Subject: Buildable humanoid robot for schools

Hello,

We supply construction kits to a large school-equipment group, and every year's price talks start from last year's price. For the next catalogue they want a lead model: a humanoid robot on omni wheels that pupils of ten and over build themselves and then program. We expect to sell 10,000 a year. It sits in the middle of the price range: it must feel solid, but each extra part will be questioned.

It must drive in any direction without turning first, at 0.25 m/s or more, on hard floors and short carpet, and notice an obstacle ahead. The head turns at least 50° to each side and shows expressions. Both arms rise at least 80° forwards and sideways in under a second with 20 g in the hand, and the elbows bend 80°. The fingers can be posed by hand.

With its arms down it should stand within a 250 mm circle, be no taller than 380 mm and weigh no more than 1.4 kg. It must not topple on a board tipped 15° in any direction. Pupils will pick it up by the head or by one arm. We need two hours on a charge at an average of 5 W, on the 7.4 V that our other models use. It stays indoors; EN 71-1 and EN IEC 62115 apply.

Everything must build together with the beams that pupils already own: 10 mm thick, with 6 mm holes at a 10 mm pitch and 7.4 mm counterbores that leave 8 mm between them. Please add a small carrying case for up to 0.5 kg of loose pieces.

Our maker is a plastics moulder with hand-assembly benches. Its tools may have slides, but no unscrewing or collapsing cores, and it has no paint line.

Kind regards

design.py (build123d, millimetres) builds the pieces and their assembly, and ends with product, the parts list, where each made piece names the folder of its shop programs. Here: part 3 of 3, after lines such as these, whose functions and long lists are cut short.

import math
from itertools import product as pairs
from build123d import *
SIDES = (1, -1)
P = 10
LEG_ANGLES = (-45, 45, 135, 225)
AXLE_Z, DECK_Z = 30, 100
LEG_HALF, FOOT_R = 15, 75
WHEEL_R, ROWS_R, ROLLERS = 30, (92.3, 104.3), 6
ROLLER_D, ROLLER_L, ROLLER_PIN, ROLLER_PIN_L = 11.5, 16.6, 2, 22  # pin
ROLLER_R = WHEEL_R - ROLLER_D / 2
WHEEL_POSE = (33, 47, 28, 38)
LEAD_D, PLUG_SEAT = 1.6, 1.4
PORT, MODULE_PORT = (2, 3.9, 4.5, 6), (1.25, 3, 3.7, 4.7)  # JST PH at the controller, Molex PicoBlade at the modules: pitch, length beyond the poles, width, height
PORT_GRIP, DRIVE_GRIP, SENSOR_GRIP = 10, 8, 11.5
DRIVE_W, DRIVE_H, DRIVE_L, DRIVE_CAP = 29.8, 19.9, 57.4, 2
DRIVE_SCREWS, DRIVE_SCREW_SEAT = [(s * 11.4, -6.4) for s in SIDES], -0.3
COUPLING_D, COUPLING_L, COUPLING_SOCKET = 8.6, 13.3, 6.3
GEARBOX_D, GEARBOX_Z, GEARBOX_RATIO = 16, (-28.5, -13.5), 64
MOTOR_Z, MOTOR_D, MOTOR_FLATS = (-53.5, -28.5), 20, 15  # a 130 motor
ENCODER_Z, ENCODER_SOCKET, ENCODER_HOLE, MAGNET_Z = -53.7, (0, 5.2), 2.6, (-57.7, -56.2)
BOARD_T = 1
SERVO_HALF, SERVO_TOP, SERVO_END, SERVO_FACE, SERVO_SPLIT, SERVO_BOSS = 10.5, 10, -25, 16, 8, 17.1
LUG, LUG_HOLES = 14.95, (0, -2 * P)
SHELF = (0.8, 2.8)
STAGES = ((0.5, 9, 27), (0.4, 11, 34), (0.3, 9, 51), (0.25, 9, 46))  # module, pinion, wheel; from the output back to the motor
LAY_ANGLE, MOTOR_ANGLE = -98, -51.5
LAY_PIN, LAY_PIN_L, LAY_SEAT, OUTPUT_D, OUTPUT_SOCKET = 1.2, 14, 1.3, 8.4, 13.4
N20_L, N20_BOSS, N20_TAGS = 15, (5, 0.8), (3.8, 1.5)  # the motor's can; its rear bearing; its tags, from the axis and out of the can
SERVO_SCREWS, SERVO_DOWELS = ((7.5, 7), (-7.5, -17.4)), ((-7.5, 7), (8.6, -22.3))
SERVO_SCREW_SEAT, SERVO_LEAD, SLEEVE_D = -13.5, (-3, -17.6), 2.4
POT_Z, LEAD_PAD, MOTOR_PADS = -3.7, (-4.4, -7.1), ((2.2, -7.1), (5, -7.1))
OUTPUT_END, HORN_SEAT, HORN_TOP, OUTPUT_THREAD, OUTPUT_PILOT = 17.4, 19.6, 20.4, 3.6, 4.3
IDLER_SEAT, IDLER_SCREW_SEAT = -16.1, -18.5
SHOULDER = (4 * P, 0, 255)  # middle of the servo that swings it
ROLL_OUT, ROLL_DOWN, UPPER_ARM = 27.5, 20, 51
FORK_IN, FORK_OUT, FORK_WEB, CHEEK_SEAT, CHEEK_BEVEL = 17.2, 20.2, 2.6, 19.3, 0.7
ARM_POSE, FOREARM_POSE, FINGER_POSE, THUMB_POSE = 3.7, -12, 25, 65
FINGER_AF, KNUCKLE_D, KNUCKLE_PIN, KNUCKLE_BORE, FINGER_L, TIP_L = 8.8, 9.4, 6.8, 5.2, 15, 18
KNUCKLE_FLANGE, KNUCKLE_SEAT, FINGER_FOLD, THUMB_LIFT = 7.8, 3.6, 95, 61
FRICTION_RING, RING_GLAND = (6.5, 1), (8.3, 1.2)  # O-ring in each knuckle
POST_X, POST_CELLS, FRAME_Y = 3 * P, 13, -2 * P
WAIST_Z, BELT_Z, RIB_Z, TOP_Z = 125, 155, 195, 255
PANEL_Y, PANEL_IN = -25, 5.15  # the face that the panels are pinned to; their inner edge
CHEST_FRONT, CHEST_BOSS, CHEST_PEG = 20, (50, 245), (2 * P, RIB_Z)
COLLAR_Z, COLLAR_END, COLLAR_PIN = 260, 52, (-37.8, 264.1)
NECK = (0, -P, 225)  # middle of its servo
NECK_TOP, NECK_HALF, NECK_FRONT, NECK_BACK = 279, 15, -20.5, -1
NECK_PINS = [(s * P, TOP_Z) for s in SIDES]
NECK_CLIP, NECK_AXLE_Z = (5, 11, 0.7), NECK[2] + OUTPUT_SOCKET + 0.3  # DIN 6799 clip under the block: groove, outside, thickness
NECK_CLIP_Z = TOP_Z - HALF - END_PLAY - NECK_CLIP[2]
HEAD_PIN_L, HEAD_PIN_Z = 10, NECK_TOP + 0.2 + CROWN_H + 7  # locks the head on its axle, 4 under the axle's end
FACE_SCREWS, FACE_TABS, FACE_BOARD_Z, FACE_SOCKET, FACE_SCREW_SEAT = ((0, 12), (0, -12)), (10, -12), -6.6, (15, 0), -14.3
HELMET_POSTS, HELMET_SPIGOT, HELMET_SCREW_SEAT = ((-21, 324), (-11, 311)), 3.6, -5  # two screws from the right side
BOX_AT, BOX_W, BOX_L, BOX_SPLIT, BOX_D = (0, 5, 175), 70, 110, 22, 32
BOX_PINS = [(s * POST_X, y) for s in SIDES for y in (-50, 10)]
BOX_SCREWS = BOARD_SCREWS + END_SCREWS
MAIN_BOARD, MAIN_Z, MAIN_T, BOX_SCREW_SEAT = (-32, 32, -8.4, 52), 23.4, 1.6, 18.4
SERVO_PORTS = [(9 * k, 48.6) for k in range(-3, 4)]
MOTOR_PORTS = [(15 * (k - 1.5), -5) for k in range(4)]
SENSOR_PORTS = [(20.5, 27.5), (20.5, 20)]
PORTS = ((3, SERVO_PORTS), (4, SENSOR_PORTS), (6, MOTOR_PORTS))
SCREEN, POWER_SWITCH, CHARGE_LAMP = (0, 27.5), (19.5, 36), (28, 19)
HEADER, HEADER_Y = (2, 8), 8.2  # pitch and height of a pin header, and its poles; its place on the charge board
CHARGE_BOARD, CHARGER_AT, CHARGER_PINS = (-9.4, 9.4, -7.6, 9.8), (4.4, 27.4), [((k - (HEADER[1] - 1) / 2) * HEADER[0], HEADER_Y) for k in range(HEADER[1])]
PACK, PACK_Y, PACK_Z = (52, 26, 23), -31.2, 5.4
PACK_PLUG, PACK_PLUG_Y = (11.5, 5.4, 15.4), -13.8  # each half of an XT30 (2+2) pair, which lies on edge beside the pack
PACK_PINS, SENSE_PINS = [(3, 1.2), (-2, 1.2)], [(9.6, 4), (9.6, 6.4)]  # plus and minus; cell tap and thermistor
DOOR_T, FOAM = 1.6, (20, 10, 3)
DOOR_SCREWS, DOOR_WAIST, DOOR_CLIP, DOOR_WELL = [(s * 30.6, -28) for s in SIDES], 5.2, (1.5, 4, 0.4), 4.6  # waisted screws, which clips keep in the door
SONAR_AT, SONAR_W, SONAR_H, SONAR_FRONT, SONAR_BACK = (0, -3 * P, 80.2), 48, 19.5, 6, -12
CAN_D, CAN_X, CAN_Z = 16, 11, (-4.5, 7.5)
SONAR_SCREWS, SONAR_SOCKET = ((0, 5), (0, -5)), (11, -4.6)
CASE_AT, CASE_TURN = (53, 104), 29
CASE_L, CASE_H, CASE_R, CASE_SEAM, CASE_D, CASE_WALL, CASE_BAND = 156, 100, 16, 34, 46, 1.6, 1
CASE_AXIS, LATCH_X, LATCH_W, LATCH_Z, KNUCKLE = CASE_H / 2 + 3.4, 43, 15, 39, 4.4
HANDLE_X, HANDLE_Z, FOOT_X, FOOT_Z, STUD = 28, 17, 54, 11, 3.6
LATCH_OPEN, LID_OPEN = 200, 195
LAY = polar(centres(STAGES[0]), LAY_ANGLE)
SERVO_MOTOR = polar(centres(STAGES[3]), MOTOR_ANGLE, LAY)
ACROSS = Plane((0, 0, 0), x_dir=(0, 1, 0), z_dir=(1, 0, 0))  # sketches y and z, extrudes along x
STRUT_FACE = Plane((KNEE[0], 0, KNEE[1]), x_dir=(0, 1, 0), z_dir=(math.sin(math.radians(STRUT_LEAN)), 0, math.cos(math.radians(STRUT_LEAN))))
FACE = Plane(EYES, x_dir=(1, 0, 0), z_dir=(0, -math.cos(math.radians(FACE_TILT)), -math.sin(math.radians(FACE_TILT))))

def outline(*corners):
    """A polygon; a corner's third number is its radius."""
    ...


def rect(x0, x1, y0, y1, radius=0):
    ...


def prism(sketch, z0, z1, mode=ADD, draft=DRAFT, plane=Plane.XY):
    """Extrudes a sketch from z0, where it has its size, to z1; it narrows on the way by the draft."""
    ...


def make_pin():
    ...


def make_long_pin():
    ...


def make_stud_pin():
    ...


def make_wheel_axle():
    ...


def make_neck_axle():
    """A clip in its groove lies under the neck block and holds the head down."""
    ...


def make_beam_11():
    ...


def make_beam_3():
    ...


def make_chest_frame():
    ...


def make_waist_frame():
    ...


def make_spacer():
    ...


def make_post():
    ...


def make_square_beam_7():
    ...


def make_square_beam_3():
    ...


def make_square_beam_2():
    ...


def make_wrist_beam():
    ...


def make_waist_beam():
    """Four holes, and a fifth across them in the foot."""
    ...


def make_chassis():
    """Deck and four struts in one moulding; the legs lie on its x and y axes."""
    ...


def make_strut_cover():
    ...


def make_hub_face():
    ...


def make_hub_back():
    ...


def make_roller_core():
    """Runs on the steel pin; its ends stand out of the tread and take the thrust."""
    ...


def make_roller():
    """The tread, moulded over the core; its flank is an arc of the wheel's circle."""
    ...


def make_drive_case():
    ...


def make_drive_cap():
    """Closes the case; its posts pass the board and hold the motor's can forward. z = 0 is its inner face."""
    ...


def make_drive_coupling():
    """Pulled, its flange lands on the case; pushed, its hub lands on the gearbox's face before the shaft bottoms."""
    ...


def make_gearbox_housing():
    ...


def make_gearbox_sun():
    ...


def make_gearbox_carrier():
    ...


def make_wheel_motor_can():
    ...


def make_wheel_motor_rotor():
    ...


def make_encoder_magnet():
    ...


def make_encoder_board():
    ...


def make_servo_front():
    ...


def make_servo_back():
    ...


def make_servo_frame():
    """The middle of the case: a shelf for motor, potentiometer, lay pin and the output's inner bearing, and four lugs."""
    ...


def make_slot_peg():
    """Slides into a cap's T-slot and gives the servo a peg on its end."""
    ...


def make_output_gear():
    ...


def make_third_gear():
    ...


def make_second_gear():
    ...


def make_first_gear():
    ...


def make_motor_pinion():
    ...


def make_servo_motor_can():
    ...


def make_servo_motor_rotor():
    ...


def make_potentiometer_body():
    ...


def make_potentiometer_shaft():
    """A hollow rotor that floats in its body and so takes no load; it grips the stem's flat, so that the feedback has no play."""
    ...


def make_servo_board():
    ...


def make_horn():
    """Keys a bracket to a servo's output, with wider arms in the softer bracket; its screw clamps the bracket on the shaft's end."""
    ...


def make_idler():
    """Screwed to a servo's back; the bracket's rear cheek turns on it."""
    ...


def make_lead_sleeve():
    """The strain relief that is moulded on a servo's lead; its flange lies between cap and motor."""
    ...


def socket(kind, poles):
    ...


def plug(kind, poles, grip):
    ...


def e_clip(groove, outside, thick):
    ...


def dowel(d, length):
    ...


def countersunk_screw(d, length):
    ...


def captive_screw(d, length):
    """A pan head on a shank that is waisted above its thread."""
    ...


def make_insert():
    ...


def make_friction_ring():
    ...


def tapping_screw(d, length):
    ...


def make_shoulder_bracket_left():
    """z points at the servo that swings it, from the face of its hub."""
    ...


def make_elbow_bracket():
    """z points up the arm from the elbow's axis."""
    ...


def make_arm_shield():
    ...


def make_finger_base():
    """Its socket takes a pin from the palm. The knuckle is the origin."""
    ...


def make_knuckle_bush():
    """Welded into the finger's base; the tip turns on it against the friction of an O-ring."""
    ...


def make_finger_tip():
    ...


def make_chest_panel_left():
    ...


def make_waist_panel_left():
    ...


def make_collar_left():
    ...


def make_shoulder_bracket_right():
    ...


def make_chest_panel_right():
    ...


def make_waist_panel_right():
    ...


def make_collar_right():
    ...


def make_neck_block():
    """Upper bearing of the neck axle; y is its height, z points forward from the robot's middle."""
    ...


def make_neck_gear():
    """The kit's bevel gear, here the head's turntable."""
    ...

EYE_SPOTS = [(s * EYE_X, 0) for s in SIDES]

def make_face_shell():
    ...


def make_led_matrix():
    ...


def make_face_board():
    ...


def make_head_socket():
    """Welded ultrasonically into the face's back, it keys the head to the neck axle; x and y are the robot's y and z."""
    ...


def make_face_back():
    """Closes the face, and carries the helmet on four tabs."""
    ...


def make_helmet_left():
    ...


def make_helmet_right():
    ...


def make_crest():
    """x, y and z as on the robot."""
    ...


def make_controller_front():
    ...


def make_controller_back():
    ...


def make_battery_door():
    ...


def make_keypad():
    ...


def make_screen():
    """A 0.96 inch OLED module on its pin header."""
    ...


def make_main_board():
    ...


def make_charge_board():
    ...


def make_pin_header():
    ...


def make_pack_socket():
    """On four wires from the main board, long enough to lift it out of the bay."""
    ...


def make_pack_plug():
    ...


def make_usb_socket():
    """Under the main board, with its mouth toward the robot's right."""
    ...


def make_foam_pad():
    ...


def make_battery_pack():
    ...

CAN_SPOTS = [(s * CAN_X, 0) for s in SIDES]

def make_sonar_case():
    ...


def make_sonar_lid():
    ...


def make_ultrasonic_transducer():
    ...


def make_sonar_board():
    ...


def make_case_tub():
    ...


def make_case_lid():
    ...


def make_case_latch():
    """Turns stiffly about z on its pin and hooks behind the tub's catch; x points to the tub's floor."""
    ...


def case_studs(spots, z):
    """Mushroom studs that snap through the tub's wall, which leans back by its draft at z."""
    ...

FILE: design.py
def make_case_handle():
    base, end, rise = CASE_H / 2 - 0.1, HANDLE_X + 8, 20  # rise: room for two of a pupil's fingers
    with BuildPart() as strap:
        half = [(end, base), (end, base + 2.6, 1.2), (HANDLE_X - 5, base + 2.6, 3), (HANDLE_X - 11, base + rise + 2.6, 14)]
        under = [(HANDLE_X - 12.9, base + rise, 11.4), (HANDLE_X - 6.9, base, 5)]
        for s in SIDES:
            prism(outline(*half, *[(-x, *rest) for x, *rest in half[::-1] + under[::-1]], *under), 0, s * 6)
        case_studs([s * HANDLE_X for s in SIDES], HANDLE_Z)
    return strap.part


def make_case_foot():
    with BuildPart() as foot:
        for s in SIDES:
            prism(rect(-P, P, CASE_H / 2 - 0.3, CASE_AXIS + KNUCKLE / 2, 1), 0, s * 3)
        case_studs([s * 5 for s in SIDES], FOOT_Z)
    return foot.part


# ---------------------------------------------------------------- where each copy goes, what holds it, and in which order

PLACES, BODIES, JOINS, JOINTS, COUPLES, DRIVES, CABLES = {}, {"frame": []}, [], [], [], [], []
WORLD = Location()
X, Y, Z = Vector(1, 0, 0), Vector(0, 1, 0), Vector(0, 0, 1)
FLIP = Rot(0, 180, 0)
BOX = Plane(BOX_AT, x_dir=-X, z_dir=Y).location
PLUG_TOP, BEND, LANE = MAIN_Z + MAIN_T + PORT[3] + PORT_GRIP, 6, 1.8  # where a lead leaves its plug on the controller, its radius there, and from one lead to the next
SERVO_RATING = {"rated": 0.15, "peak": 0.4, "speed": 120}  # N20 motor, 2.2 mN m at 0.9 A, through 269:1 at 70%; the program sets the speed
WHEEL_RATING = {"rated": 0.1, "peak": 0.3, "speed": 540}  # 130 motor, 6.5 mN m at 1 A, through 64:1 at 73%


def spot(origin, x, z):
    return Plane(Vector(origin), x_dir=x, z_dir=z).location


def point(place, local=(0, 0, 0)):
    return [round(v, 3) for v in (place * Pos(*local)).position]


def heading(place, way):
    return [round(v, 5) for v in (place * Pos(*way)).position - place.position]


def fit(piece, place, body="frame"):
    PLACES.setdefault(piece, []).append(place)
    BODIES.setdefault(body, []).append(name := f"{piece}-{len(PLACES[piece])}")
    return name


def copies(piece, shape):
    return [place * shape for place in PLACES[piece]]


def join(how, one, *others):
    JOINS.extend([one, other, how] for other in others)


def put(names, way=None, travel=15, place=WORLD):
    step = {"put": [names] if isinstance(names, str) else list(names)}
    return step | {"from": heading(place, way), "travel": travel} if way else step


def group(name, steps, *approach):
    return [{"group": name, "steps": steps}, put("@" + name, *approach)]


def pin(origin, way, *holes, piece="Pin", legs=None, place=WORLD, body="frame"):
    """A snap pin with its collar at origin; a long pin's long end points along way."""
    legs = legs or (Z if abs(way.Z) < 0.5 else Y)
    name = fit(piece, place * spot(origin, way, way.cross(legs)), body)
    join("snap", name, *holes)
    return name


def hinge(name, on, moves, place, way=Z, **more):
    JOINTS.append({"name": name, "type": "hinge", "on": on, "moves": moves, "at": point(place), "axis": heading(place, way)} | more)


def via(body, place, *stations):
    """Points of a cable, each with its direction."""
    return [[body, point(place, where), heading(place, Vector(way).normalized())] for where, way in stations]


def cable(d, through, finish="#e4e4e6 plastic"):
    CABLES.append({"d": d, "finish": finish, "through": through})


def into_port(port, way):
    """The last bend, along the controller's back and into a socket; way: 1 from below, -1 from above."""
    x, y = port
    return via("frame", BOX, ((x, y - way * BEND, PLUG_TOP + BEND), way * Y), ((x, y, PLUG_TOP), -Z))


def fit_ports(poles, places, board, body="frame", names=("Module socket", "Module plug")):
    """Sockets on a board's upper face, and their plugs."""
    sockets, plugs = ([fit(f"{piece} {poles}-pole", place, body) for place in places] for piece in names)
    join("solder", board, *sockets)
    return sockets, plugs


def over_the_top(port):
    return via("frame", BOX, ((port[0], 70, 18), Z), ((port[0], 69, 32), (0, -1, 1.5))) + into_port(port, -1)


def up_from_deck(x, y, port, lane):
    """Through the deck's window, up the controller's right edge clear of the battery door, and across into a socket."""
    out, (px, py) = LANE * lane, port
    lead = via("frame", WORLD, ((x, y, DECK_Z - 4), Z), ((x - 7, 31 + out, DECK_Z + 10), (-1, 0.8, 0.2)), ((-31, 38 + out, DECK_Z + 14), (-1, 0.3, 0.6)), ((-39, 42 + out, DECK_Z + 32), Z))
    lead += via("frame", BOX, ((39, py - 12, PLUG_TOP + 3 + out), Y), ((29, py, PLUG_TOP + BEND + out), -X))
    if px < 20:
        lead += via("frame", BOX, ((px + BEND + out, py, PLUG_TOP + BEND + out), -X))
    return lead + via("frame", BOX, ((px, py, PLUG_TOP), -Z))


def servo_lead(place, body):
    """From the board's pads, past the motor and out of the back cap."""
    return via(body, place, ((*LEAD_PAD, POT_Z - BOARD_T - 0.6), (0, -1, -0.3)), ((*SERVO_LEAD, -14), -Z), ((*SERVO_LEAD, -SERVO_FACE - 0.5), -Z))


def meshed(angle, count, toward, other):
    """The angle of a gear that meshes with one of count teeth at angle; toward leads from that one to this."""
    return toward + 180 - 180 / other - (angle - toward) * count / other


def fit_servo(name, place, case, out, turn=0, sign=1):
    """A servo whose output stands at turn in its case, and turns by sign for each degree of the joint."""
    frame, front, back = (fit(piece, place, case) for piece in ("Servo frame", "Servo front", "Servo back"))
    output, shaft = (fit(piece, place * Rot(0, 0, turn), out) for piece in ("Output gear", "Potentiometer shaft"))
    pot, board = fit("Potentiometer body", place, case), fit("Servo board", place * Pos(0, 0, POT_Z) * FLIP, case)
    lay = fit("Lay pin", place * Pos(*LAY, LAY_SEAT), case)
    can = fit("Servo motor can", place * Pos(*SERVO_MOTOR), case)
    train = (("Third gear", LAY, LAY_ANGLE), ("Second gear", (0, 0), LAY_ANGLE + 180), ("First gear", LAY, LAY_ANGLE), ("Motor pinion", SERVO_MOTOR, MOTOR_ANGLE))
    gears, drive = [output], name
    for (piece, centre, toward), (_, small, large) in zip(train, STAGES):
        turn, body = meshed(turn, large, toward, small), f"{name} {piece.lower()}"
        here = place * Pos(*centre) * Rot(0, 0, turn)
        gears.append(fit(piece, here, body))
        hinge(body, case, body, here * Pos(0, 0, 5))
        COUPLES.append({"follows": body, "drive": drive, "ratio": -sign * large / small, "between": [gears[-1], gears[-2]]})
        drive, sign = body, 1
    rotor = fit("Servo motor rotor", here, body)
    sleeve = fit("Lead sleeve", place * Pos(*SERVO_LEAD), case)
    screws = [fit("Servo screw", place * Pos(*s, SERVO_SCREW_SEAT) * FLIP, case) for s in SERVO_SCREWS]
    join("press", frame, pot, lay)
    join("press", output, shaft)
    join("solder", board, pot)
    DRIVES.append({"joint": name, "by": [can, rotor]} | SERVO_RATING)
    for pad, s, colour in zip(MOTOR_PADS, (-1, 1), ("red plastic", "black plastic")):
        (x, y), rear = SERVO_MOTOR, SHELF[0] - N20_L
        cable(0.7, via(case, place, ((*pad, POT_Z - BOARD_T), -Z), ((x + s * 2.2, y + 5.7, rear + 1.6), -Z), ((x + s * 2.8, y + 3.2, rear - 1), (s * 0.3, -1, 0)), ((x + s * N20_TAGS[0], y + 0.7, rear - 1), (s * 0.3, -1, 0))), colour)
    inside = [put(frame), put([pot, shaft], -Z, 22, place), put(board, -Z, 10, place), put([can, rotor, gears[4]], -Z, 22, place), put(lay, Z, 15, place)]
    inside += [put(gear, Z, 15, place) for gear in gears[3::-1]] + [put(front, Z, 15, place), *group(f"{name} back", [put(back), put(sleeve, Z, 14, place)], -Z, 14, place), put(screws, -Z, 30, place)]
    return inside, frame, (front, back), output


def fit_slot_pegs(place, caps, body, *holes):
    """Pegs in the T-slots of the front and back cap (None: that slot stays empty)."""
    steps = []
    for cap, turn, way in zip(caps, (WORLD, FLIP), (Z, -Z)):
        if cap:
            key = fit("Slot peg", place * turn, body)
            join("press", key, cap)
            join("snap", key, *holes)
            steps.append(put(key, way, 12, place))
    return steps


def fit_horn(place, body, fork):
    """The horn's screw goes in with thread lock."""
    horn, screw = fit("Horn", place, body), fit("Horn screw", place * Pos(0, 0, HORN_TOP), body)
    join("press", horn, fork)
    return [put(horn, Z, 12, place), put(screw, Z, 14, place)]


def fit_idler(place, body):
    return [put(fit("Idler", place, body), -Z, 8, place), put(fit("Case screw", place * Pos(0, 0, IDLER_SCREW_SEAT) * FLIP, body), -Z, 14, place)]


def fit_wheel(name, place):
    steps, backs = [], []
    for row, turn in ((ROWS_R[0], Rot(0, 0, 90) * Rot(180, 0, 0)), (ROWS_R[1], WORLD)):
        here = place * Pos(0, 0, row - FOOT_R) * turn
        back, face = fit("Hub back", here, name), fit("Hub face", here, name)
        join("weld", face, back)
        inside = [put(back)]
        for k in range(ROLLERS):
            seat, body = here * Rot(0, 0, 360 * k / ROLLERS) * Pos(ROLLER_R, 0, 0) * Rot(90, 0, 0), f"{name} roller {ROLLERS * len(backs) + k + 1}"
            core, roller, axis = fit("Roller core", seat, body), fit("Roller", seat, body), fit("Roller pin", seat * Pos(0, 0, -ROLLER_PIN_L / 2), name)
            join("overmould", roller, core)
            hinge(body, name, body, seat)
            inside += group(body, [put(core), put(roller, Z, 18, seat), put(axis, Z, 22, seat)], Z, 12, here)
        steps += group(f"{name} row {len(backs) + 1}", inside + [put(face, Z, 12, here)], Z, 42, place)
        backs += [(back, face)]
    return steps, [plate for row in backs for plate in row]


def fit_leg(k, chassis):
    """A drive with its axle and wheel."""
    leg, name = Rot(0, 0, LEG_ANGLES[k]), f"wheel {k + 1}"
    place = leg * spot((FOOT_R, 0, AXLE_Z), Y, X)
    spun, rotor_body = place * Rot(0, 0, WHEEL_POSE[k]), f"{name} rotor"
    case, cap = fit("Drive case", place), fit("Drive cap", place * Pos(0, 0, -DRIVE_L))
    housing, can = fit("Gearbox housing", place), fit("Wheel motor can", place)
    board = fit("Encoder board", place * Pos(0, 0, ENCODER_Z) * FLIP)
    sockets, plugs = fit_ports(6, [place * Pos(*ENCODER_SOCKET, ENCODER_Z - BOARD_T) * FLIP], board)
    sun, rotor, magnet = (fit(piece, place, rotor_body) for piece in ("Gearbox sun", "Wheel motor rotor", "Encoder magnet"))
    carrier, coupling = fit("Gearbox carrier", spun, name), fit("Drive coupling", spun, name)
    screws = [fit("Case screw", place * Pos(*s, DRIVE_SCREW_SEAT - DRIVE_L) * FLIP) for s in DRIVE_SCREWS]
    rod = fit("Wheel axle", spun * spot((0, 0, -COUPLING_SOCKET), Z, X), name)
    wheel, plates = fit_wheel(name, spun)
    pins = [pin((s * P, 0, -0.9), Z, case, chassis, place=place) for s in SIDES]
    for how, one, *others in (("press", rotor, magnet), ("press", rod, coupling, *plates), ("solder", board, can)):
        join(how, one, *others)
    hinge(name, "frame", name, place)
    hinge(rotor_body, "frame", rotor_body, place * Pos(0, 0, MOTOR_Z[1] - P))
    COUPLES.append({"follows": rotor_body, "drive": name, "ratio": GEARBOX_RATIO, "between": [sun, carrier], "unit": True})
    DRIVES.append({"joint": name, "by": [can, rotor]} | WHEEL_RATING)
    port, top, bend = (1, 0, 3, 2)[k], ENCODER_Z - BOARD_T - MODULE_PORT[3] - DRIVE_GRIP, ENCODER_SOCKET[1]
    x, y = 12 - 8 * port, 12 if k in (0, 3) else 22
    lead = via("frame", place, ((*ENCODER_SOCKET, top), -Z), ((0, 2 * bend, top - bend), Y), ((0, 3 * bend, top), Z))
    lead += via("frame", leg, ((38, 0, AXLE_Z + P + 1.3), X), ((56, 0, AXLE_Z + P + 1.3), X), ((61.5, 0, 51), (-1, 0, 1.85)), ((47, 0, 75), (-1, 0, 1.85)))
    if y < 20:  # a front leg's lead passes the sonar
        lead += via("frame", WORLD, ((math.copysign(26, x), -20, DECK_Z - P - 1.5), Y), ((x, 3, DECK_Z - P - 2.5), (-x / 40, 1, 0)))
    else:
        lead += via("frame", leg, ((35, 0, DECK_Z - P - 5), -X))
    cable(LEAD_D, lead + up_from_deck(x, y, MOTOR_PORTS[port], 3 - port))
    motor = [put([housing, sun, carrier, can, rotor]), put(board, -Z, 8, place), put(sockets, -Z, 8, place), put(magnet, -Z, 6, place), put(coupling, Z, 8, place)]
    drive = [put(case), *group(f"{name} motor", motor, -Z, 62, place), put(cap, -Z, 10, place), put(screws, -Z, 12, place), put(pins, Z, 12, place)]
    inward, down = [11 * v for v in heading(place, -Z)], [0, 0, -25]
    steps = [{"group": f"{name} drive", "steps": drive}, {"put": [f"@{name} drive"], "path": [inward, down]}]
    return steps + group(f"{name} on its axle", [put(rod), *wheel], Z, 25, place), put(plugs, -Z, 6, place)


def fit_sonar(chassis):
    place = spot(SONAR_AT, X, -Y)
    case, lid, board = fit("Sonar case", place), fit("Sonar lid", place), fit("Sonar board", place * Pos(0, 0, CAN_Z[0]) * FLIP)
    cans = [fit("Ultrasonic transducer", place * Pos(*s)) for s in CAN_SPOTS]
    screws = [fit("Board screw", place * Pos(*s, SONAR_BACK) * FLIP) for s in SONAR_SCREWS]
    sockets, plugs = fit_ports(4, [place * Pos(*SONAR_SOCKET, CAN_Z[0] - BOARD_T) * FLIP * Rot(0, 0, 180)], board)
    join("solder", board, *cans)
    join("snap", case, chassis)
    lead = via("frame", place, ((*SONAR_SOCKET, CAN_Z[0] - BOARD_T - MODULE_PORT[3] - SENSOR_GRIP), -Z), ((3, 2, -42), -Z))
    cable(LEAD_D, lead + up_from_deck(0, 22, SENSOR_PORTS[1], 4))
    card = group("sonar card", [put(board), put(sockets, -Z, 6, place), put(cans, Z, 6, place)], -Z, 24, place)
    return group("sonar", [put(case), *card, put(lid, -Z, 10, place), put(screws, -Z, 18, place), put(plugs, -Z, 8, place)], -Z, 14)


def pack_wires():
    """Plus, minus, cell tap and thermistor: from the pack to its plug, and from the socket in a loop to the main board."""
    colours, y, end = ("red plastic", "black plastic", "blue plastic", "yellow plastic"), PACK_PLUG_Y, PACK_PLUG[0]
    for (px, py), d, up, colour in zip(PACK_PINS + SENSE_PINS, (1.8, 1.8, 1, 1), (7.8, 2.8, 13.6, 12), colours):
        z, r = PACK_Z + up, (py - y) / 2
        cable(d, via("frame", BOX, ((-end, y, z), -X), ((-end - 11, PACK_Y + PACK[1] / 2, z), (-1, -1, 0))), colour)
        loop = ((end, y, z), X), ((end + r, y + r, z), Y), ((max(end, px + 4), py, z), -X), ((px, py, MAIN_Z), Z)
        cable(d, via("frame", BOX, *loop), colour)


def fit_controller(stands):
    place = BOX
    front, back, door, keys, screen, pack = (fit(piece, place) for piece in ("Controller front", "Controller back", "Battery door", "Keypad", "Screen", "Battery pack"))
    board, usb = fit("Main board", place * Pos(0, 0, MAIN_Z)), fit("USB socket", place)
    charger, header = (fit(piece, place * Pos(*CHARGER_AT, MAIN_Z - HEADER[0]) * FLIP) for piece in ("Charge board", "Pin header"))
    screws = [fit("Board screw", place * Pos(*s, BOX_SCREW_SEAT) * FLIP) for s in BOX_SCREWS]
    levels = (("Door screw", BOX_D), ("Insert", BOX_D - DOOR_WAIST), ("Door clip", BOX_D - DOOR_T - DOOR_CLIP[2] - 0.1))
    door_screws, inserts, clips = ([fit(piece, place * Pos(*s, z)) for s in DOOR_SCREWS] for piece, z in levels)
    door_pads = [fit("Foam pad", place * Pos(s * 13, PACK_Y, BOX_D - DOOR_T) * FLIP) for s in SIDES]
    screen_pad, pack_socket, pack_plug = fit("Foam pad", place * Pos(SCREEN[0], SCREEN[1] - 7, MAIN_Z + MAIN_T)), fit("Pack socket", place), fit("Pack plug", place)
    pins = [pin((x, y, 0), Z, front, stands[x > 0], place=place) for x, y in BOX_PINS]
    sockets, plugs = [], []
    for poles, ports in PORTS:
        more = fit_ports(poles, [place * Pos(*port, MAIN_Z + MAIN_T) for port in ports], board, names=("Socket", "Plug"))
        sockets, plugs = sockets + more[0], plugs + more[1]
    join("press", back, keys, *inserts)
    join("solder", board, screen, usb, header)
    join("solder", charger, header)
    join("glue", board, screen_pad)
    join("glue", door, *door_pads)
    for screw, clip in zip(door_screws, clips):
        join("snap", clip, screw)
    pack_wires()
    card = group("main card", [put(board), put([usb, header], -Z, 6, place), put(charger, -Z, 6, place), put(sockets, Z, 6, place), put(screen_pad, Z, 6, place), put(screen, Z, 8, place)], -Z, 24, place)
    steps = [put(back), put(inserts, Z, 10, place), put(keys, -Z, 24, place), *card, put(front, -Z, 18, place), put(screws, -Z, 36, place)]
    steps += [*group("pack connector", [put(pack_socket), put(pack_plug, -X, 8, place)], Z, 30, place), put(pack, Z, 30, place)]
    steps += group("door", [put(door), put(door_pads, -Z, 6, place), put(door_screws, Z, 12, place), put(clips, -X, 4, place)], Z, 10, place)
    return [put(pins, Y, 12)] + group("controller", steps, Y, 14) + [put(plugs, Y, 8)]


def fit_finger(name, place, angle, body, lift=FINGER_FOLD):
    """place: the knuckle, with x along the finger's base."""
    base, bush, tip = fit("Finger base", place, body), fit("Knuckle bush", place, body), fit("Finger tip", place * Rot(0, 0, angle), name)
    ring = fit("Friction ring", place * Pos(0, 0, FRICTION_RING[1] / 2), body)
    join("weld", bush, base)
    hinge(name, body, name, place, range=[-lift - angle, FINGER_FOLD - angle], holds_by=[ring, tip])
    return base, [put(base), put(ring, Z, 6, place), put(tip, Z, 8, place), put(bush, Z, 10, place)]


def fit_hand(side, s, place):
    """place: the elbow servo."""
    body, inward = f"{side} forearm", -s * X
    wrist, palm, heel = (fit(piece, place * spot((s * x, y, 0), Z, X), body) for piece, x, y in (("Wrist beam", 0, -30), ("Square beam 3", P, -30), ("Square beam 3", P, -40)))
    steps, pins = [], []
    for name, z in (("front finger", P), ("rear finger", -P)):
        base, links = fit_finger(f"{side} {name}", place * spot((s * P, -45 - FINGER_L, z), -Y, -s * Z), FINGER_POSE, body)
        pins.append(pin((s * P, -45, z), Y, base, heel, palm, piece="Long pin", legs=Z, place=place, body=body))
        steps += group(f"{side} {name}", links, -Y, 14, place)
    thumb, links = fit_finger(f"{side} thumb", place * spot((s * (P / 2 - FINGER_L), -40, 0), inward, s * Z), THUMB_POSE, body, THUMB_LIFT)
    cross_pins = [pin((s * P / 2, y, 0), X, a, b, legs=Z, place=place, body=body) for y, a, b in ((-30, palm, wrist), (-40, heel, thumb))]
    steps = [put(heel), put(pins, -Y, 24, place), put(palm, Y, 14, place), *steps, put(cross_pins, inward, 12, place), put(wrist, inward, 12, place)]
    return wrist, steps + group(f"{side} thumb", links, inward, 14, place)


def fit_arm(side, s, shoulder):
    """shoulder: the place of the servo in the chest that swings the arm."""
    hub = SHOULDER[0] + OUTPUT_END
    root = spot((s * (hub + ROLL_OUT), 0, SHOULDER[2] - ROLL_DOWN), X, -Y)
    upper = root * Rot(0, 0, s * ARM_POSE)
    elbow = upper * Pos(0, -UPPER_ARM, 0)
    fore = elbow * Rot(0, 0, s * FOREARM_POSE)
    yoke, arm, forearm = f"{side} shoulder", f"{side} upper arm", f"{side} forearm"
    hinge(f"{side} shoulder pitch", "frame", yoke, Pos(s * hub, 0, SHOULDER[2]), -X, range=[-90, 90])
    hinge(f"{side} shoulder roll", yoke, arm, root, s * Z, range=[-ARM_POSE, 90 - ARM_POSE])
    hinge(f"{side} elbow", arm, forearm, elbow, -s * Z, range=[FOREARM_POSE - 30, FOREARM_POSE + 90])  # the fingers of a hanging arm meet the body at 37: the program lifts the arm first
    fork, link = fit(f"Shoulder bracket {side}", spot((s * hub, 0, SHOULDER[2]), -s * Y, -s * X), yoke), fit("Elbow bracket", elbow * spot((0, 0, 0), Z, Y), arm)
    wrist, hand = fit_hand(side, s, fore)
    limbs = []
    for name, place, case, out, pose, sign, under in ((f"{side} shoulder roll", upper, arm, yoke, ARM_POSE, -s, link), (f"{side} elbow", fore, forearm, arm, FOREARM_POSE, s, wrist)):
        steps, frame, caps, _ = fit_servo(name, place, case, out, -s * pose, sign)
        join("press", shield := fit("Arm shield", place * spot((s * LUG, 0, 0), -s * Z, s * X), case), frame)
        limbs.append(steps + fit_slot_pegs(place, caps, case, under) + [put(shield, s * X, 10, place)])
    behind = -FORK_OUT - 3.5
    for k, (place, body) in enumerate(((upper, arm), (fore, forearm))):
        lead = servo_lead(place, body) + via(body, place, ((SERVO_LEAD[0], -10, behind), Y))
        lead += via(arm, upper, ((-s * 3, -UPPER_ARM + 12, behind - 6), Y), ((4, -P, behind), Y)) if k else []
        lead += via(yoke, root, ((-s * (8 - 2.5 * k), 13 + 2 * k, behind - 2), (-s, 1.5, -0.5)))
        lead += via("frame", WORLD, ((s * 46, 57 + 2.5 * k, 256), (-s, 0.1, -0.3)))  # slack for the shoulder's swing
        cable(LEAD_D, lead + into_port(SERVO_PORTS[3 - s * (2 + k)], -1))
    lead = via("frame", shoulder, ((SERVO_LEAD[0] + s * 7, -14.5, -24), (s, 0.6, -0.2)))
    cable(LEAD_D, servo_lead(shoulder, "frame") + lead + over_the_top(SERVO_PORTS[3 - s]))
    lower = limbs[1] + group(f"{side} hand", hand, -Y, 14, fore)
    whole = limbs[0] + [put(link, -Y, 14, upper)] + group(forearm, lower, -Y, 30, elbow) + fit_horn(elbow, arm, link) + fit_idler(fore, forearm)
    return [put(fork, s * X, 10), *fit_horn(shoulder, yoke, fork), *group(f"{side} arm", whole, s * X, 40), *fit_horn(root, yoke, fork), *fit_idler(upper, arm)], fore

def fit_head(output):
    face, side = FACE.location, ACROSS.location
    shell, back = fit("Face shell", face, "head"), fit("Face back", face, "head")
    board = fit("Face board", face * Pos(0, 0, FACE_BOARD_Z) * FLIP, "head")
    eyes = [fit("LED matrix", face * Pos(*s), "head") for s in EYE_SPOTS]
    screws = [fit("Board screw", face * Pos(*s, FACE_SCREW_SEAT) * FLIP, "head") for s in FACE_SCREWS]
    left, right, crest = fit("Helmet left", side, "head"), fit("Helmet right", side, "head"), fit("Crest", WORLD, "head")
    side_screws = [fit("Board screw", side * Pos(*s, HELMET_SCREW_SEAT) * FLIP, "head") for s in HELMET_POSTS]
    key = fit("Head socket", side, "head")
    rod = fit("Neck axle", spot((0, NECK[1], NECK_AXLE_Z), Z, X), "head")
    clip = fit("Neck clip", spot((0, NECK[1], NECK_CLIP_Z), -Y, Z), "head")
    gear = fit("Neck gear", Pos(0, NECK[1], NECK_TOP + 0.2), "head")
    lock = fit("Head pin", spot((-HEAD_PIN_L / 2, NECK[1], HEAD_PIN_Z), Y, X), "head")
    sockets, plugs = fit_ports(4, [face * Pos(*FACE_SOCKET, FACE_BOARD_Z - BOARD_T) * FLIP], board, "head")
    join("solder", board, *eyes)
    join("weld", back, key)
    join("press", lock, key)
    join("snap", clip, rod)
    for one, *others in ((back, left, right), (crest, left, right), (rod, output, gear, key)):
        join("press", one, *others)
    hinge("neck", "frame", "head", Pos(0, NECK[1], NECK_TOP), range=[-60, 60])
    lead = via("head", face, ((*FACE_SOCKET, FACE_BOARD_Z - BOARD_T - MODULE_PORT[3] - SENSOR_GRIP), -Z))
    lead += via("head", WORLD, ((14.5, -11.5, 316.5), Y), ((13.5, -4.5, 309), -Z), ((11, -1, 288), (0, 0.4, -1)))
    lead += via("frame", WORLD, ((11, 2, NECK_TOP - 6), -Z), ((2, 14, 257), (-0.7, 1, -0.2)), ((-13.5, 50, 232), -Z), ((-13.5, 51, 220), -Z))
    cable(LEAD_D, lead + into_port(SENSOR_PORTS[0], -1))
    card = group("face card", [put(board), put(sockets, -Z, 6, face), put(eyes, Z, 6, face)], -Z, 14, face)
    steps = [put(shell), *card, *group("face back", [put(back), put(key, -Z, 8, face)], -Z, 8, face), put(screws, -Z, 16, face), put(plugs, -Z, 8, face)]
    steps += [put(gear, -Z, 10), put(rod, -Z, 25), put(lock, X, 12)]
    steps += [put(left, X, 40), put(right, -X, 40), put(side_screws, -X, 45), put(crest, Z, 8)]
    return [*group("head", steps, Z, 45), put(clip, Y, 12)]


def fit_case():
    place = Pos(*CASE_AT, CASE_AXIS + KNUCKLE / 2) * Rot(0, 0, -CASE_TURN) * spot((0, 0, 0), -X, Y)
    tub, lid, handle = fit("Case tub", place), fit("Case lid", place, "case lid"), fit("Case handle", place * Pos(0, 0, HANDLE_Z))
    feet = [fit("Case foot", place * Pos(s * FOOT_X, 0, FOOT_Z) * Rot(0, 0, 180)) for s in SIDES]
    join("snap", tub, handle, *feet)
    steps, names = [put(tub), put(handle, Y, 8, place), put(feet, -Y, 8, place), put(lid, Z, 10, place)], [f"case latch {k}" for k in (1, 2)]
    for s, name in zip(SIDES, names):
        latch = fit("Case latch", top := place * spot((s * LATCH_X, CASE_AXIS, LATCH_Z), -Z, X), name)
        pins = [fit("Hinge pin", place * spot((s * LATCH_X - ROLLER_PIN_L / 2, y, z), Y, X), body) for y, z, body in ((-CASE_AXIS, CASE_SEAM, "frame"), (CASE_AXIS, LATCH_Z, "case lid"))]
        join("press", tub, pins[0])
        join("press", lid, pins[1])
        steps += [put(latch, Y, 8, place), put(pins, s * X, 25, place)]
        hinge(name, "case lid", name, top, range=[0, LATCH_OPEN], holds_by=[pins[1], latch])
    hinge("case lid", "frame", "case lid", place * Pos(0, -CASE_AXIS, CASE_SEAM), X, range=[0, LID_OPEN], holds_by=[pins[0], lid], lifted=True, after=dict.fromkeys(names, 90))  # the case is laid flat to open it
    return group("case", steps, Z, 20, place)


def fit_robot():
    chassis = fit("Chassis", Rot(0, 0, 45))
    order = [put(chassis)] + fit_sonar(chassis)
    legs, plugs = zip(*[fit_leg(k, chassis) for k in range(4)])
    order += [step for leg in legs for step in leg] + list(plugs)
    facing_front, upright = lambda x, y, z: spot((x, y, z), X, -Y), lambda x, y, z: spot((x, y, z), Z, -Y)

    stands = []
    for s in SIDES:
        x = s * POST_X
        post = fit("Post", upright(x, 0, DECK_Z + POST_CELLS * P / 2))
        low, high = (fit("Square beam 2", spot((x, 1.5 * P, DECK_Z + z), Y, X)) for z in (P / 2, 1.5 * P))
        prop = fit("Beam 3", spot((s * 4 * P, 0, 215), Z, X))
        feet = [pin((x, 0, DECK_Z), Z, chassis, post), pin((x, P, DECK_Z), Z, chassis, low), pin((x, 2 * P, DECK_Z), Z, chassis, low, high, piece="Long pin")]
        tie, ties = pin((x, P / 2, DECK_Z + 1.5 * P), Y, post, high), [pin((s * 3.5 * P, 0, z), X, post, prop) for z in (205, 215)]
        steps = [put(post), put(tie, Y, 12), put(high, Y, 12), put(ties, s * X, 12), put(prop, s * X, 12)]
        order += [put(feet, Z, 12), put(low, Z, 22), *group(f"post {len(stands) + 1}", steps, Z, 14)]
        stands.append(post)

    chest, waist = fit("Chest frame", facing_front(0, FRAME_Y, 0)), fit("Waist frame", facing_front(0, FRAME_Y, 0))
    spine = fit("Beam 11", spot((0, -FRAME_Y, SHOULDER[2] - 2 * P), X, Y))
    shoulders, studs, back_studs = [], [], []
    for side, s, post in zip(("left", "right"), SIDES, stands):
        place = spot((s * SHOULDER[0], *SHOULDER[1:]), s * Y, s * X)
        steps, frame, caps, _ = fit_servo(f"{side} shoulder pitch", place, "frame", f"{side} shoulder", sign=-s)
        order += group(f"{side} shoulder servo", steps + fit_slot_pegs(place, (None, caps[1]), "frame", post), Z, 14)
        shoulders.append((side, s, place))
        for way, holes, beam, heights in ((-Y, studs, chest, LUG_HOLES), (Y, back_studs, spine, LUG_HOLES[1:])):
            for z in heights:
                holes.append(pin((s * SHOULDER[0], way.Y * 1.5 * P, SHOULDER[2] + z), way, beam, piece="Stud pin"))
                join("press", holes[-1], frame)
    ribs = [(s * POST_X, z, post, frame) for s, post in zip(SIDES, stands) for z, frame in ((BELT_Z, waist), (RIB_Z, chest))]
    spacers = [fit("Spacer", facing_front(x, -P, z)) for x, z, *_ in ribs]
    long_pins = [pin((x, -P / 2, z), -Y, post, spacer, frame, piece="Long pin") for (x, z, post, frame), spacer in zip(ribs, spacers)]
    order += [put(long_pins + studs, -Y, 12), put(spacers, -Y, 22), put([chest, waist], -Y, 14), put(back_studs, Y, 8), put(spine, Y, 12)]
    order += fit_controller(stands)

    collar_beam, breast = fit("Square beam 7", Pos(0, -3 * P, TOP_Z)), fit("Beam 11", upright(0, -4 * P, (BELT_Z + TOP_Z) / 2))
    belly, spacer = fit("Waist beam", upright(0, -3 * P, WAIST_Z)), fit("Belt spacer", facing_front(0, -3 * P, BELT_Z))
    pins = [pin((s * 3 * P, PANEL_Y, TOP_Z), Y, chest, collar_beam) for s in SIDES] + [pin((0, PANEL_Y, WAIST_Z + k * P), Y, waist, belly) for k in range(-1, 3)]
    pins += [pin((0, PANEL_Y, z), -Y, frame, middle, breast, piece="Long pin") for z, frame, middle in ((TOP_Z, chest, collar_beam), (BELT_Z, waist, spacer))]
    steps, _, caps, neck_output = fit_servo("neck", Pos(*NECK), "frame", "head")
    steps += fit_slot_pegs(Pos(*NECK), caps, "frame", breast) + [put(breast, -Y, 12)]
    lead = via("frame", WORLD, ((SERVO_LEAD[0], -22.5, 203), Y), ((0, -4, 203), Y), ((0, 2.5, 210), Z), ((0, 2.5, 234), Z))
    cable(LEAD_D, servo_lead(Pos(*NECK), "frame") + lead + over_the_top(SERVO_PORTS[3]))
    neck = fit("Neck block", facing_front(0, 0, 0))
    neck_pins = [pin((x, FRAME_Y + P / 2, z), Y, chest, neck) for x, z in NECK_PINS]
    order += [put(pins, -Y, 12), put([collar_beam, belly], -Y, 22), put(spacer, -Y, 22), *group("breast", steps, -Y, 45), put(neck_pins, Y, 12), put(neck, Y, 25)]

    collars = [fit(f"Collar {side}", WORLD) for side in ("left", "right")]
    link = fit("Pin", spot((0, *COLLAR_PIN), X, Z))
    for side, s, collar in zip(("left", "right"), SIDES, collars):
        panels = [fit(f"{part} panel {side}", facing_front(0, PANEL_Y, 0)) for part in ("Chest", "Waist")]
        pins = [pin((s * x, PANEL_Y, z), Y, panel, frame) for (x, z), panel, frame in zip((CHEST_BOSS, (P, WAIST_Z)), panels, (chest, waist))]
        for panel, frame in zip((*panels, collar), (chest, waist, collar_beam)):
            join("press", panel, frame)
        join("snap", link, collar)
        order += [put(pins, -Y, 12), put(panels[0], -Y, 14), {"put": [panels[1]], "path": [[0, -11, 0], [0, 0, 1]]}]
    order += group("collar", [put(collars[0]), put(link, -X, 12), put(collars[1], -X, 12)], Z, 10)
    for place in (Rot(0, 0, angle) * STRUT_FACE.location for angle in LEG_ANGLES):
        join("press", cover := fit("Strut cover", place), chassis)
        order.append(put(cover, Z, 10, place))

    forearms = []
    for arm in shoulders:
        steps, fore = fit_arm(*arm)
        order, forearms = order + steps, forearms + [fore]
    return order + fit_head(neck_output) + fit_case(), forearms


if __name__ == "__main__":
    order, forearms = fit_robot()
    assembly = Compound(children=[
        *copies("Chassis", make_chassis()),  # Chassis
        *copies("Strut cover", make_strut_cover()),  # Strut cover
        *copies("Hub face", make_hub_face()),  # Hub face
        *copies("Hub back", make_hub_back()),  # Hub back
        *copies("Roller", make_roller()),  # Roller
        *copies("Roller core", make_roller_core()),  # Roller core
        *copies("Wheel axle", make_wheel_axle()),  # Wheel axle
        *copies("Drive case", make_drive_case()),  # Drive case
        *copies("Drive cap", make_drive_cap()),  # Drive cap
        *copies("Drive coupling", make_drive_coupling()),  # Drive coupling
        *copies("Encoder board", make_encoder_board()),  # Encoder board
        *copies("Sonar case", make_sonar_case()),  # Sonar case
        *copies("Sonar lid", make_sonar_lid()),  # Sonar lid
        *copies("Sonar board", make_sonar_board()),  # Sonar board
        *copies("Pin", make_pin()),  # Pin
        *copies("Long pin", make_long_pin()),  # Long pin
        *copies("Stud pin", make_stud_pin()),  # Stud pin
        *copies("Slot peg", make_slot_peg()),  # Slot peg
        *copies("Spacer", make_spacer()),  # Spacer
        *copies("Belt spacer", make_spacer()),  # Belt spacer
        *copies("Post", make_post()),  # Post
        *copies("Square beam 2", make_square_beam_2()),  # Square beam 2
        *copies("Square beam 3", make_square_beam_3()),  # Square beam 3
        *copies("Square beam 7", make_square_beam_7()),  # Square beam 7
        *copies("Beam 3", make_beam_3()),  # Beam 3
        *copies("Beam 11", make_beam_11()),  # Beam 11
        *copies("Wrist beam", make_wrist_beam()),  # Wrist beam
        *copies("Waist beam", make_waist_beam()),  # Waist beam
        *copies("Chest frame", make_chest_frame()),  # Chest frame
        *copies("Waist frame", make_waist_frame()),  # Waist frame
        *copies("Chest panel left", make_chest_panel_left()),  # Chest panel left
        *copies("Chest panel right", make_chest_panel_right()),  # Chest panel right
        *copies("Waist panel left", make_waist_panel_left()),  # Waist panel left
        *copies("Waist panel right", make_waist_panel_right()),  # Waist panel right
        *copies("Collar left", make_collar_left()),  # Collar left
        *copies("Collar right", make_collar_right()),  # Collar right
        *copies("Controller front", make_controller_front()),  # Controller front
        *copies("Controller back", make_controller_back()),  # Controller back
        *copies("Battery door", make_battery_door()),  # Battery door
        *copies("Keypad", make_keypad()),  # Keypad
        *copies("Main board", make_main_board()),  # Main board
        *copies("Charge board", make_charge_board()),  # Charge board
        *copies("Servo frame", make_servo_frame()),  # Servo frame
        *copies("Servo front", make_servo_front()),  # Servo front
        *copies("Servo back", make_servo_back()),  # Servo back
        *copies("Output gear", make_output_gear()),  # Output gear
        *copies("Third gear", make_third_gear()),  # Third gear
        *copies("Second gear", make_second_gear()),  # Second gear
        *copies("First gear", make_first_gear()),  # First gear
        *copies("Servo board", make_servo_board()),  # Servo board
        *copies("Horn", make_horn()),  # Horn
        *copies("Idler", make_idler()),  # Idler
        *copies("Shoulder bracket left", make_shoulder_bracket_left()),  # Shoulder bracket left
        *copies("Shoulder bracket right", make_shoulder_bracket_right()),  # Shoulder bracket right
        *copies("Elbow bracket", make_elbow_bracket()),  # Elbow bracket
        *copies("Arm shield", make_arm_shield()),  # Arm shield
        *copies("Finger base", make_finger_base()),  # Finger base
        *copies("Finger tip", make_finger_tip()),  # Finger tip
        *copies("Knuckle bush", make_knuckle_bush()),  # Knuckle bush
        *copies("Neck block", make_neck_block()),  # Neck block
        *copies("Neck axle", make_neck_axle()),  # Neck axle
        *copies("Neck gear", make_neck_gear()),  # Neck gear
        *copies("Face shell", make_face_shell()),  # Face shell
        *copies("Face back", make_face_back()),  # Face back
        *copies("Head socket", make_head_socket()),  # Head socket
        *copies("Face board", make_face_board()),  # Face board
        *copies("Helmet left", make_helmet_left()),  # Helmet left
        *copies("Helmet right", make_helmet_right()),  # Helmet right
        *copies("Crest", make_crest()),  # Crest
        *copies("Case tub", make_case_tub()),  # Case tub
        *copies("Case lid", make_case_lid()),  # Case lid
        *copies("Case latch", make_case_latch()),  # Case latch
        *copies("Case handle", make_case_handle()),  # Case handle
        *copies("Case foot", make_case_foot()),  # Case foot
        *copies("Roller pin", dowel(ROLLER_PIN, ROLLER_PIN_L)),  # Roller pin
        *copies("Hinge pin", dowel(ROLLER_PIN, ROLLER_PIN_L)),  # Hinge pin
        *copies("Lay pin", dowel(LAY_PIN, LAY_PIN_L)),  # Lay pin
        *copies("Head pin", dowel(LAY_PIN, HEAD_PIN_L)),  # Head pin
        *copies("Servo screw", tapping_screw(1.7, 26)),  # Servo screw
        *copies("Case screw", tapping_screw(2, 8)),  # Case screw
        *copies("Board screw", tapping_screw(2, 12)),  # Board screw
        *copies("Horn screw", countersunk_screw(2, 10)),  # Horn screw
        *copies("Door screw", captive_screw(2, 8)),  # Door screw
        *copies("Door clip", e_clip(*DOOR_CLIP)),  # Door clip
        *copies("Neck clip", e_clip(*NECK_CLIP)),  # Neck clip
        *copies("Insert", make_insert()),  # Insert
        *copies("Friction ring", make_friction_ring()),  # Friction ring
        *copies("Foam pad", make_foam_pad()),  # Foam pad
        *copies("Lead sleeve", make_lead_sleeve()),  # Lead sleeve
        *copies("Pack socket", make_pack_socket()),  # Pack socket
        *copies("Pack plug", make_pack_plug()),  # Pack plug
        *copies("Pin header", make_pin_header()),  # Pin header
        *copies("USB socket", make_usb_socket()),  # USB socket
        *copies("Servo motor can", make_servo_motor_can()),  # Servo motor can
        *copies("Servo motor rotor", make_servo_motor_rotor()),  # Servo motor rotor
        *copies("Motor pinion", make_motor_pinion()),  # Motor pinion
        *copies("Potentiometer body", make_potentiometer_body()),  # Potentiometer body
        *copies("Potentiometer shaft", make_potentiometer_shaft()),  # Potentiometer shaft
        *copies("Wheel motor can", make_wheel_motor_can()),  # Wheel motor can
        *copies("Wheel motor rotor", make_wheel_motor_rotor()),  # Wheel motor rotor
        *copies("Gearbox housing", make_gearbox_housing()),  # Gearbox housing
        *copies("Gearbox sun", make_gearbox_sun()),  # Gearbox sun
        *copies("Gearbox carrier", make_gearbox_carrier()),  # Gearbox carrier
        *copies("Socket 3-pole", socket(PORT, 3)),  # Socket 3-pole
        *copies("Plug 3-pole", plug(PORT, 3, PORT_GRIP)),  # Plug 3-pole
        *copies("Socket 4-pole", socket(PORT, 4)),  # Socket 4-pole
        *copies("Plug 4-pole", plug(PORT, 4, PORT_GRIP)),  # Plug 4-pole
        *copies("Socket 6-pole", socket(PORT, 6)),  # Socket 6-pole
        *copies("Plug 6-pole", plug(PORT, 6, PORT_GRIP)),  # Plug 6-pole
        *copies("Module socket 4-pole", socket(MODULE_PORT, 4)),  # Module socket 4-pole
        *copies("Module plug 4-pole", plug(MODULE_PORT, 4, SENSOR_GRIP)),  # Module plug 4-pole
        *copies("Module socket 6-pole", socket(MODULE_PORT, 6)),  # Module socket 6-pole
        *copies("Module plug 6-pole", plug(MODULE_PORT, 6, DRIVE_GRIP)),  # Module plug 6-pole
        *copies("Encoder magnet", make_encoder_magnet()),  # Encoder magnet
        *copies("Ultrasonic transducer", make_ultrasonic_transducer()),  # Ultrasonic transducer
        *copies("LED matrix", make_led_matrix()),  # LED matrix
        *copies("Screen", make_screen()),  # Screen
        *copies("Battery pack", make_battery_pack()),  # Battery pack
    ])

    TURQUOISE, WHITE, ORANGE, YELLOW = "#2cbfdf plastic", "#efeff2 plastic", "#d2602f plastic", "#d9b21c plastic"
    BLACK, SLATE, GREY, PALE, GREEN = "#242426 plastic", "#4b4b50 plastic", "#67676c plastic", "#c9c9cc plastic", "#1d6b3a plastic"
    ACETAL = "acetal (POM)"
    SERVO_MOTOR_NAME, POT_NAME = "brushed DC motor N20, 7.4 V 1 W, with suppressor and pinion", "hollow-shaft servo potentiometer 5k, 9 mm"
    WHEEL_MOTOR_NAME = f"brushed DC motor 130, 7.4 V 2 W, with rear shaft, suppressor and planetary gearbox {GEARBOX_D} mm, {GEARBOX_RATIO}:1"
    CONNECTOR_NAME, MODULE_CONNECTOR_NAME = "JST PH connector with moulded grip, {} poles, 2 A", "Molex PicoBlade connector with moulded grip, {} poles, 1.5 A"
    PACK_CONNECTOR_NAME = "XT30 (2+2) connector, 2 poles of 15 A and 2 for signals"
    made = {
        "Chassis": ("ABS", TURQUOISE),
        "Strut cover": ("ABS", WHITE),
        "Hub face": ("ABS", BLACK),
        "Hub back": ("ABS", BLACK),
        "Roller": ("TPE", WHITE),
        "Roller core": (ACETAL, WHITE),
        "Wheel axle": ("PA6", PALE),
        "Drive case": ("ABS", TURQUOISE),
        "Drive cap": ("ABS", WHITE),
        "Drive coupling": ("alloy steel 42CrMo4", "steel"),
        "Encoder board": ("FR4", GREEN),
        "Sonar case": ("ABS", ORANGE),
        "Sonar lid": ("ABS", ORANGE),
        "Sonar board": ("FR4", GREEN),
        "Pin": (ACETAL, BLACK),
        "Long pin": (ACETAL, GREY),
        "Stud pin": (ACETAL, GREY),
        "Slot peg": (ACETAL, BLACK),
        "Spacer": ("ABS", WHITE),
        "Belt spacer": ("ABS", ORANGE),
        "Post": ("ABS", TURQUOISE),
        "Square beam 2": ("ABS", TURQUOISE),
        "Square beam 3": ("ABS", TURQUOISE),
        "Square beam 7": ("ABS", TURQUOISE),
        "Beam 3": ("ABS", TURQUOISE),
        "Beam 11": ("ABS", WHITE),
        "Wrist beam": ("ABS", TURQUOISE),
        "Waist beam": ("ABS", TURQUOISE),
        "Chest frame": ("ABS", TURQUOISE),
        "Waist frame": ("ABS", WHITE),
        "Chest panel left": ("ABS", TURQUOISE),
        "Chest panel right": ("ABS", TURQUOISE),
        "Waist panel left": ("ABS", WHITE),
        "Waist panel right": ("ABS", WHITE),
        "Collar left": ("ABS", TURQUOISE),
        "Collar right": ("ABS", TURQUOISE),
        "Controller front": ("ABS", WHITE),
        "Controller back": ("ABS", WHITE),
        "Battery door": ("ABS", WHITE),
        "Keypad": ("TPE", ORANGE),
        "Main board": ("FR4", GREEN),
        "Charge board": ("FR4", GREEN),
        "Servo frame": ("ABS", ORANGE),
        "Servo front": ("ABS", WHITE),
        "Servo back": ("ABS", WHITE),
        "Output gear": ("alloy steel 42CrMo4", "steel"),
        "Third gear": ("alloy steel 42CrMo4", "steel"),
        "Second gear": ("alloy steel 42CrMo4", "steel"),
        "First gear": ("alloy steel 42CrMo4", "steel"),
        "Servo board": ("FR4", GREEN),
        "Horn": ("PA6-GF30", ORANGE),
        "Idler": (ACETAL, ORANGE),
        "Shoulder bracket left": ("ABS", TURQUOISE),
        "Shoulder bracket right": ("ABS", TURQUOISE),
        "Elbow bracket": ("ABS", TURQUOISE),
        "Arm shield": ("ABS", TURQUOISE),
        "Finger base": ("PA6", GREY),
        "Finger tip": ("PA6", GREY),
        "Knuckle bush": ("PA6", GREY),
        "Neck block": ("ABS", TURQUOISE),
        "Neck axle": ("PA6", PALE),
        "Neck gear": (ACETAL, YELLOW),
        "Face shell": ("ABS", SLATE),
        "Face back": ("ABS", SLATE),
        "Head socket": ("ABS", SLATE),
        "Face board": ("FR4", GREEN),
        "Helmet left": ("ABS", WHITE),
        "Helmet right": ("ABS", WHITE),
        "Crest": ("ABS", TURQUOISE),
        "Case tub": ("PP", TURQUOISE),
        "Case lid": ("PP", TURQUOISE),
        "Case latch": ("PP", ORANGE),
        "Case handle": ("TPE", ORANGE),
        "Case foot": ("TPE", ORANGE),
    }

    def unit(name, finish, grams):
        return {"bought": name, "finish": finish, "grams": grams}

    bought = {
        "Roller pin": {"bought": f"ISO2338 {ROLLER_PIN}x{ROLLER_PIN_L}"},
        "Hinge pin": {"bought": f"ISO2338 {ROLLER_PIN}x{ROLLER_PIN_L}"},
        "Lay pin": {"bought": f"ISO2338 {LAY_PIN}x{LAY_PIN_L}"},
        "Head pin": {"bought": f"ISO2338 {LAY_PIN}x{HEAD_PIN_L}"},
        "Servo screw": {"bought": "TAPPING 1.7x26"},
        "Case screw": {"bought": "TAPPING 2x8"},
        "Board screw": {"bought": "TAPPING 2x12"},
        "Horn screw": {"bought": "ISO10642 M2x10", "finish": "zinc steel"},
        "Door screw": unit("captive pan head screw M2x8", "zinc steel", 0.25) | {"material": "steel", "threads": [{"male": True, "d": 2, "pitch": 0.4, "from": [0, 0, -DOOR_WAIST], "to": [0, 0, -8]}]},
        "Door clip": {"bought": f"DIN6799 {DOOR_CLIP[0]}"},
        "Neck clip": {"bought": f"DIN6799 {NECK_CLIP[0]}"},
        "Insert": {"bought": "INSERT M2x3"},
        "Friction ring": {"bought": "ORING {}x{}".format(*FRICTION_RING)},
        "Foam pad": unit("self-adhesive foam pad {} x {} x {}".format(*FOAM), "black rubber", 0.05) | {"material": "foam"},
        "Lead sleeve": unit("moulded strain relief of a 3-core lead", "black rubber", 0.02) | {"material": "rubber"},
        "Pack socket": unit(PACK_CONNECTOR_NAME, YELLOW, 1.2),
        "Pack plug": unit(PACK_CONNECTOR_NAME, YELLOW, 1.4),
        "Pin header": unit("pin header, {} mm pitch, {} poles, 2 A".format(*HEADER), BLACK, 0.3),
        "USB socket": unit("USB-C receptacle GCT USB4105, 5 V 3 A", "steel", 0.5),
        "Servo motor can": unit(SERVO_MOTOR_NAME, "steel", 3.4),
        "Servo motor rotor": unit(SERVO_MOTOR_NAME, "copper", 1.6),
        "Motor pinion": unit(SERVO_MOTOR_NAME, "brass", 0.05),
        "Potentiometer body": unit(POT_NAME, "#2f7d4f plastic", 0.7),
        "Potentiometer shaft": unit(POT_NAME, WHITE, 0.1),
        "Wheel motor can": unit(WHEEL_MOTOR_NAME, "steel", 13),
        "Wheel motor rotor": unit(WHEEL_MOTOR_NAME, "copper", 6),
        "Gearbox housing": unit(WHEEL_MOTOR_NAME, "#8b8d90 plastic", 5),
        "Gearbox sun": unit(WHEEL_MOTOR_NAME, "brass", 0.4),
        "Gearbox carrier": unit(WHEEL_MOTOR_NAME, "steel", 6),
        "Socket 3-pole": unit(CONNECTOR_NAME.format(3), WHITE, 0.15),
        "Plug 3-pole": unit(CONNECTOR_NAME.format(3), WHITE, 0.5),
        "Socket 4-pole": unit(CONNECTOR_NAME.format(4), WHITE, 0.2),
        "Plug 4-pole": unit(CONNECTOR_NAME.format(4), WHITE, 0.6),
        "Socket 6-pole": unit(CONNECTOR_NAME.format(6), WHITE, 0.3),
        "Plug 6-pole": unit(CONNECTOR_NAME.format(6), WHITE, 0.9),
        "Module socket 4-pole": unit(MODULE_CONNECTOR_NAME.format(4), WHITE, 0.1),
        "Module plug 4-pole": unit(MODULE_CONNECTOR_NAME.format(4), WHITE, 0.4),
        "Module socket 6-pole": unit(MODULE_CONNECTOR_NAME.format(6), WHITE, 0.15),
        "Module plug 6-pole": unit(MODULE_CONNECTOR_NAME.format(6), WHITE, 0.4),
        "Encoder magnet": unit("plastic-bonded encoder magnet 5.4 x 1.5, 2 poles across", "#2a2a2c plastic", 0.2),
        "Ultrasonic transducer": unit("ultrasonic transducer 16 mm, 40 kHz", "aluminium", 2.2) | {"inside": "#3a3a3d plastic"},
        "LED matrix": unit("LED dot matrix 8 x 8, 20 mm, blue, 3 V 0.2 W", BLACK, 3) | {"inside": "#22b8f5 plastic"},
        "Screen": unit("OLED display module 0.96 inch, I2C, 3.3 V 0.1 W", BLACK, 4),
        "Battery pack": unit("lithium polymer battery 7.4 V 1.6 Ah 10 C with protection, thermistor and cell tap", "#2b57a8 plastic", 68),
    }

    def both(joint, degrees):
        return {f"{side} {joint}": degrees for side in ("left", "right")}

    def tread(k):
        return [f"wheel {k + 1}", *[f"Roller-{2 * ROLLERS * k + i + 1}" for i in range(2 * ROLLERS)]]

    def floor_roller(k):
        """Across the way of travel a wheel stands still, and runs on its lowest roller."""
        i = min(range(2 * ROLLERS), key=lambda i: PLACES["Roller"][2 * ROLLERS * k + i].position.Z)
        return [f"wheel {k + 1} roller {i + 1}", tread(k)[i + 1]]

    product = {
        "name": "Humanoid kit robot on four omni wheels (toy)",
        "yearly": 10000,
        "pieces": {name: {"folder": name.lower().replace("belt ", "").replace(" ", "_"), "material": material, "finish": finish} for name, (material, finish) in made.items()} | bought,
        "bodies": BODIES,
        "joins": JOINS,
        "joints": JOINTS,
        "couples": COUPLES,
        "drives": DRIVES,
        "rolls": {"along": heading(Rot(0, 0, LEG_ANGLES[3]), X), "wheels": [tread(0), tread(2), floor_roller(1), floor_roller(3)]},  # it also drives across this line and turns on the spot
        "tools": [{"on": f"Square beam 3-{2 * k + 2}", "at": point(fore, (s * P, -4 * P, 0)), "payload_kg": 0.02} for k, (s, fore) in enumerate(zip(SIDES, forearms))],
        "beside": [f"{piece}-{k + 1}" for piece in PLACES if piece.startswith(("Case", "Hinge")) and piece != "Case screw" for k in range(len(PLACES[piece]))],
        # Battery: 2-cell pack, 7.4 V, 16 A, by a 15 A connector and a 15 A fuse. The charge board's BQ25887 charges and balances it in place from USB-C, at 1 A in, and reads its thermistor; the same port loads programs.
        # Motor rail: 7.4 V, 10.3 A with all eleven motors stalled, for both DRV8833 and the servo ports. It is on only while the power switch is on and the processor holds it; the first key drops it.
        # Logic rail: 3.3 V, 0.5 A, by a fuse and a switch of its own, for the ESP32-S3, screen, keys, encoders, sonar and face.
        # Wheel motors: one DRV8833 bridge each, limited to 1 A by its sense resistor, by a 6-core lead that also carries the two Hall signals of the encoder.
        # Servos: a 3-core lead each (motor rail through a 1 A resettable fuse, ground, pulse); the servo's own board reads the potentiometer and drives the motor, 0.9 A peak.
        # Each motor has a resettable fuse on its own board, which holds its rated 0.35 A and opens within seconds of a stall.
        # Sonar (trigger and echo) and face (I2C): a 4-core lead each. There are no brakes or fans.
        "cables": CABLES,
        "order": order,
        "show": [
            {"move": {"roll": 110, "neck": 40}, "seconds": 1.2},
            {"move": both("shoulder pitch", 85) | both("shoulder roll", 15) | both("elbow", 35) | {"neck": -40}, "seconds": 1.3},
            {"move": both("shoulder pitch", 0) | both("shoulder roll", 80) | both("elbow", -35) | {"neck": 0}, "seconds": 1.3},
            {"move": both("elbow", 60) | {"roll": 55}, "seconds": 1},
            {"move": both("shoulder roll", 0) | both("elbow", 0) | {"roll": 0}, "seconds": 1.4},
        ],
        "spec": {"grams": 1200, "volts": 7.4, "watts": 5, "run_hours": 2},
    }
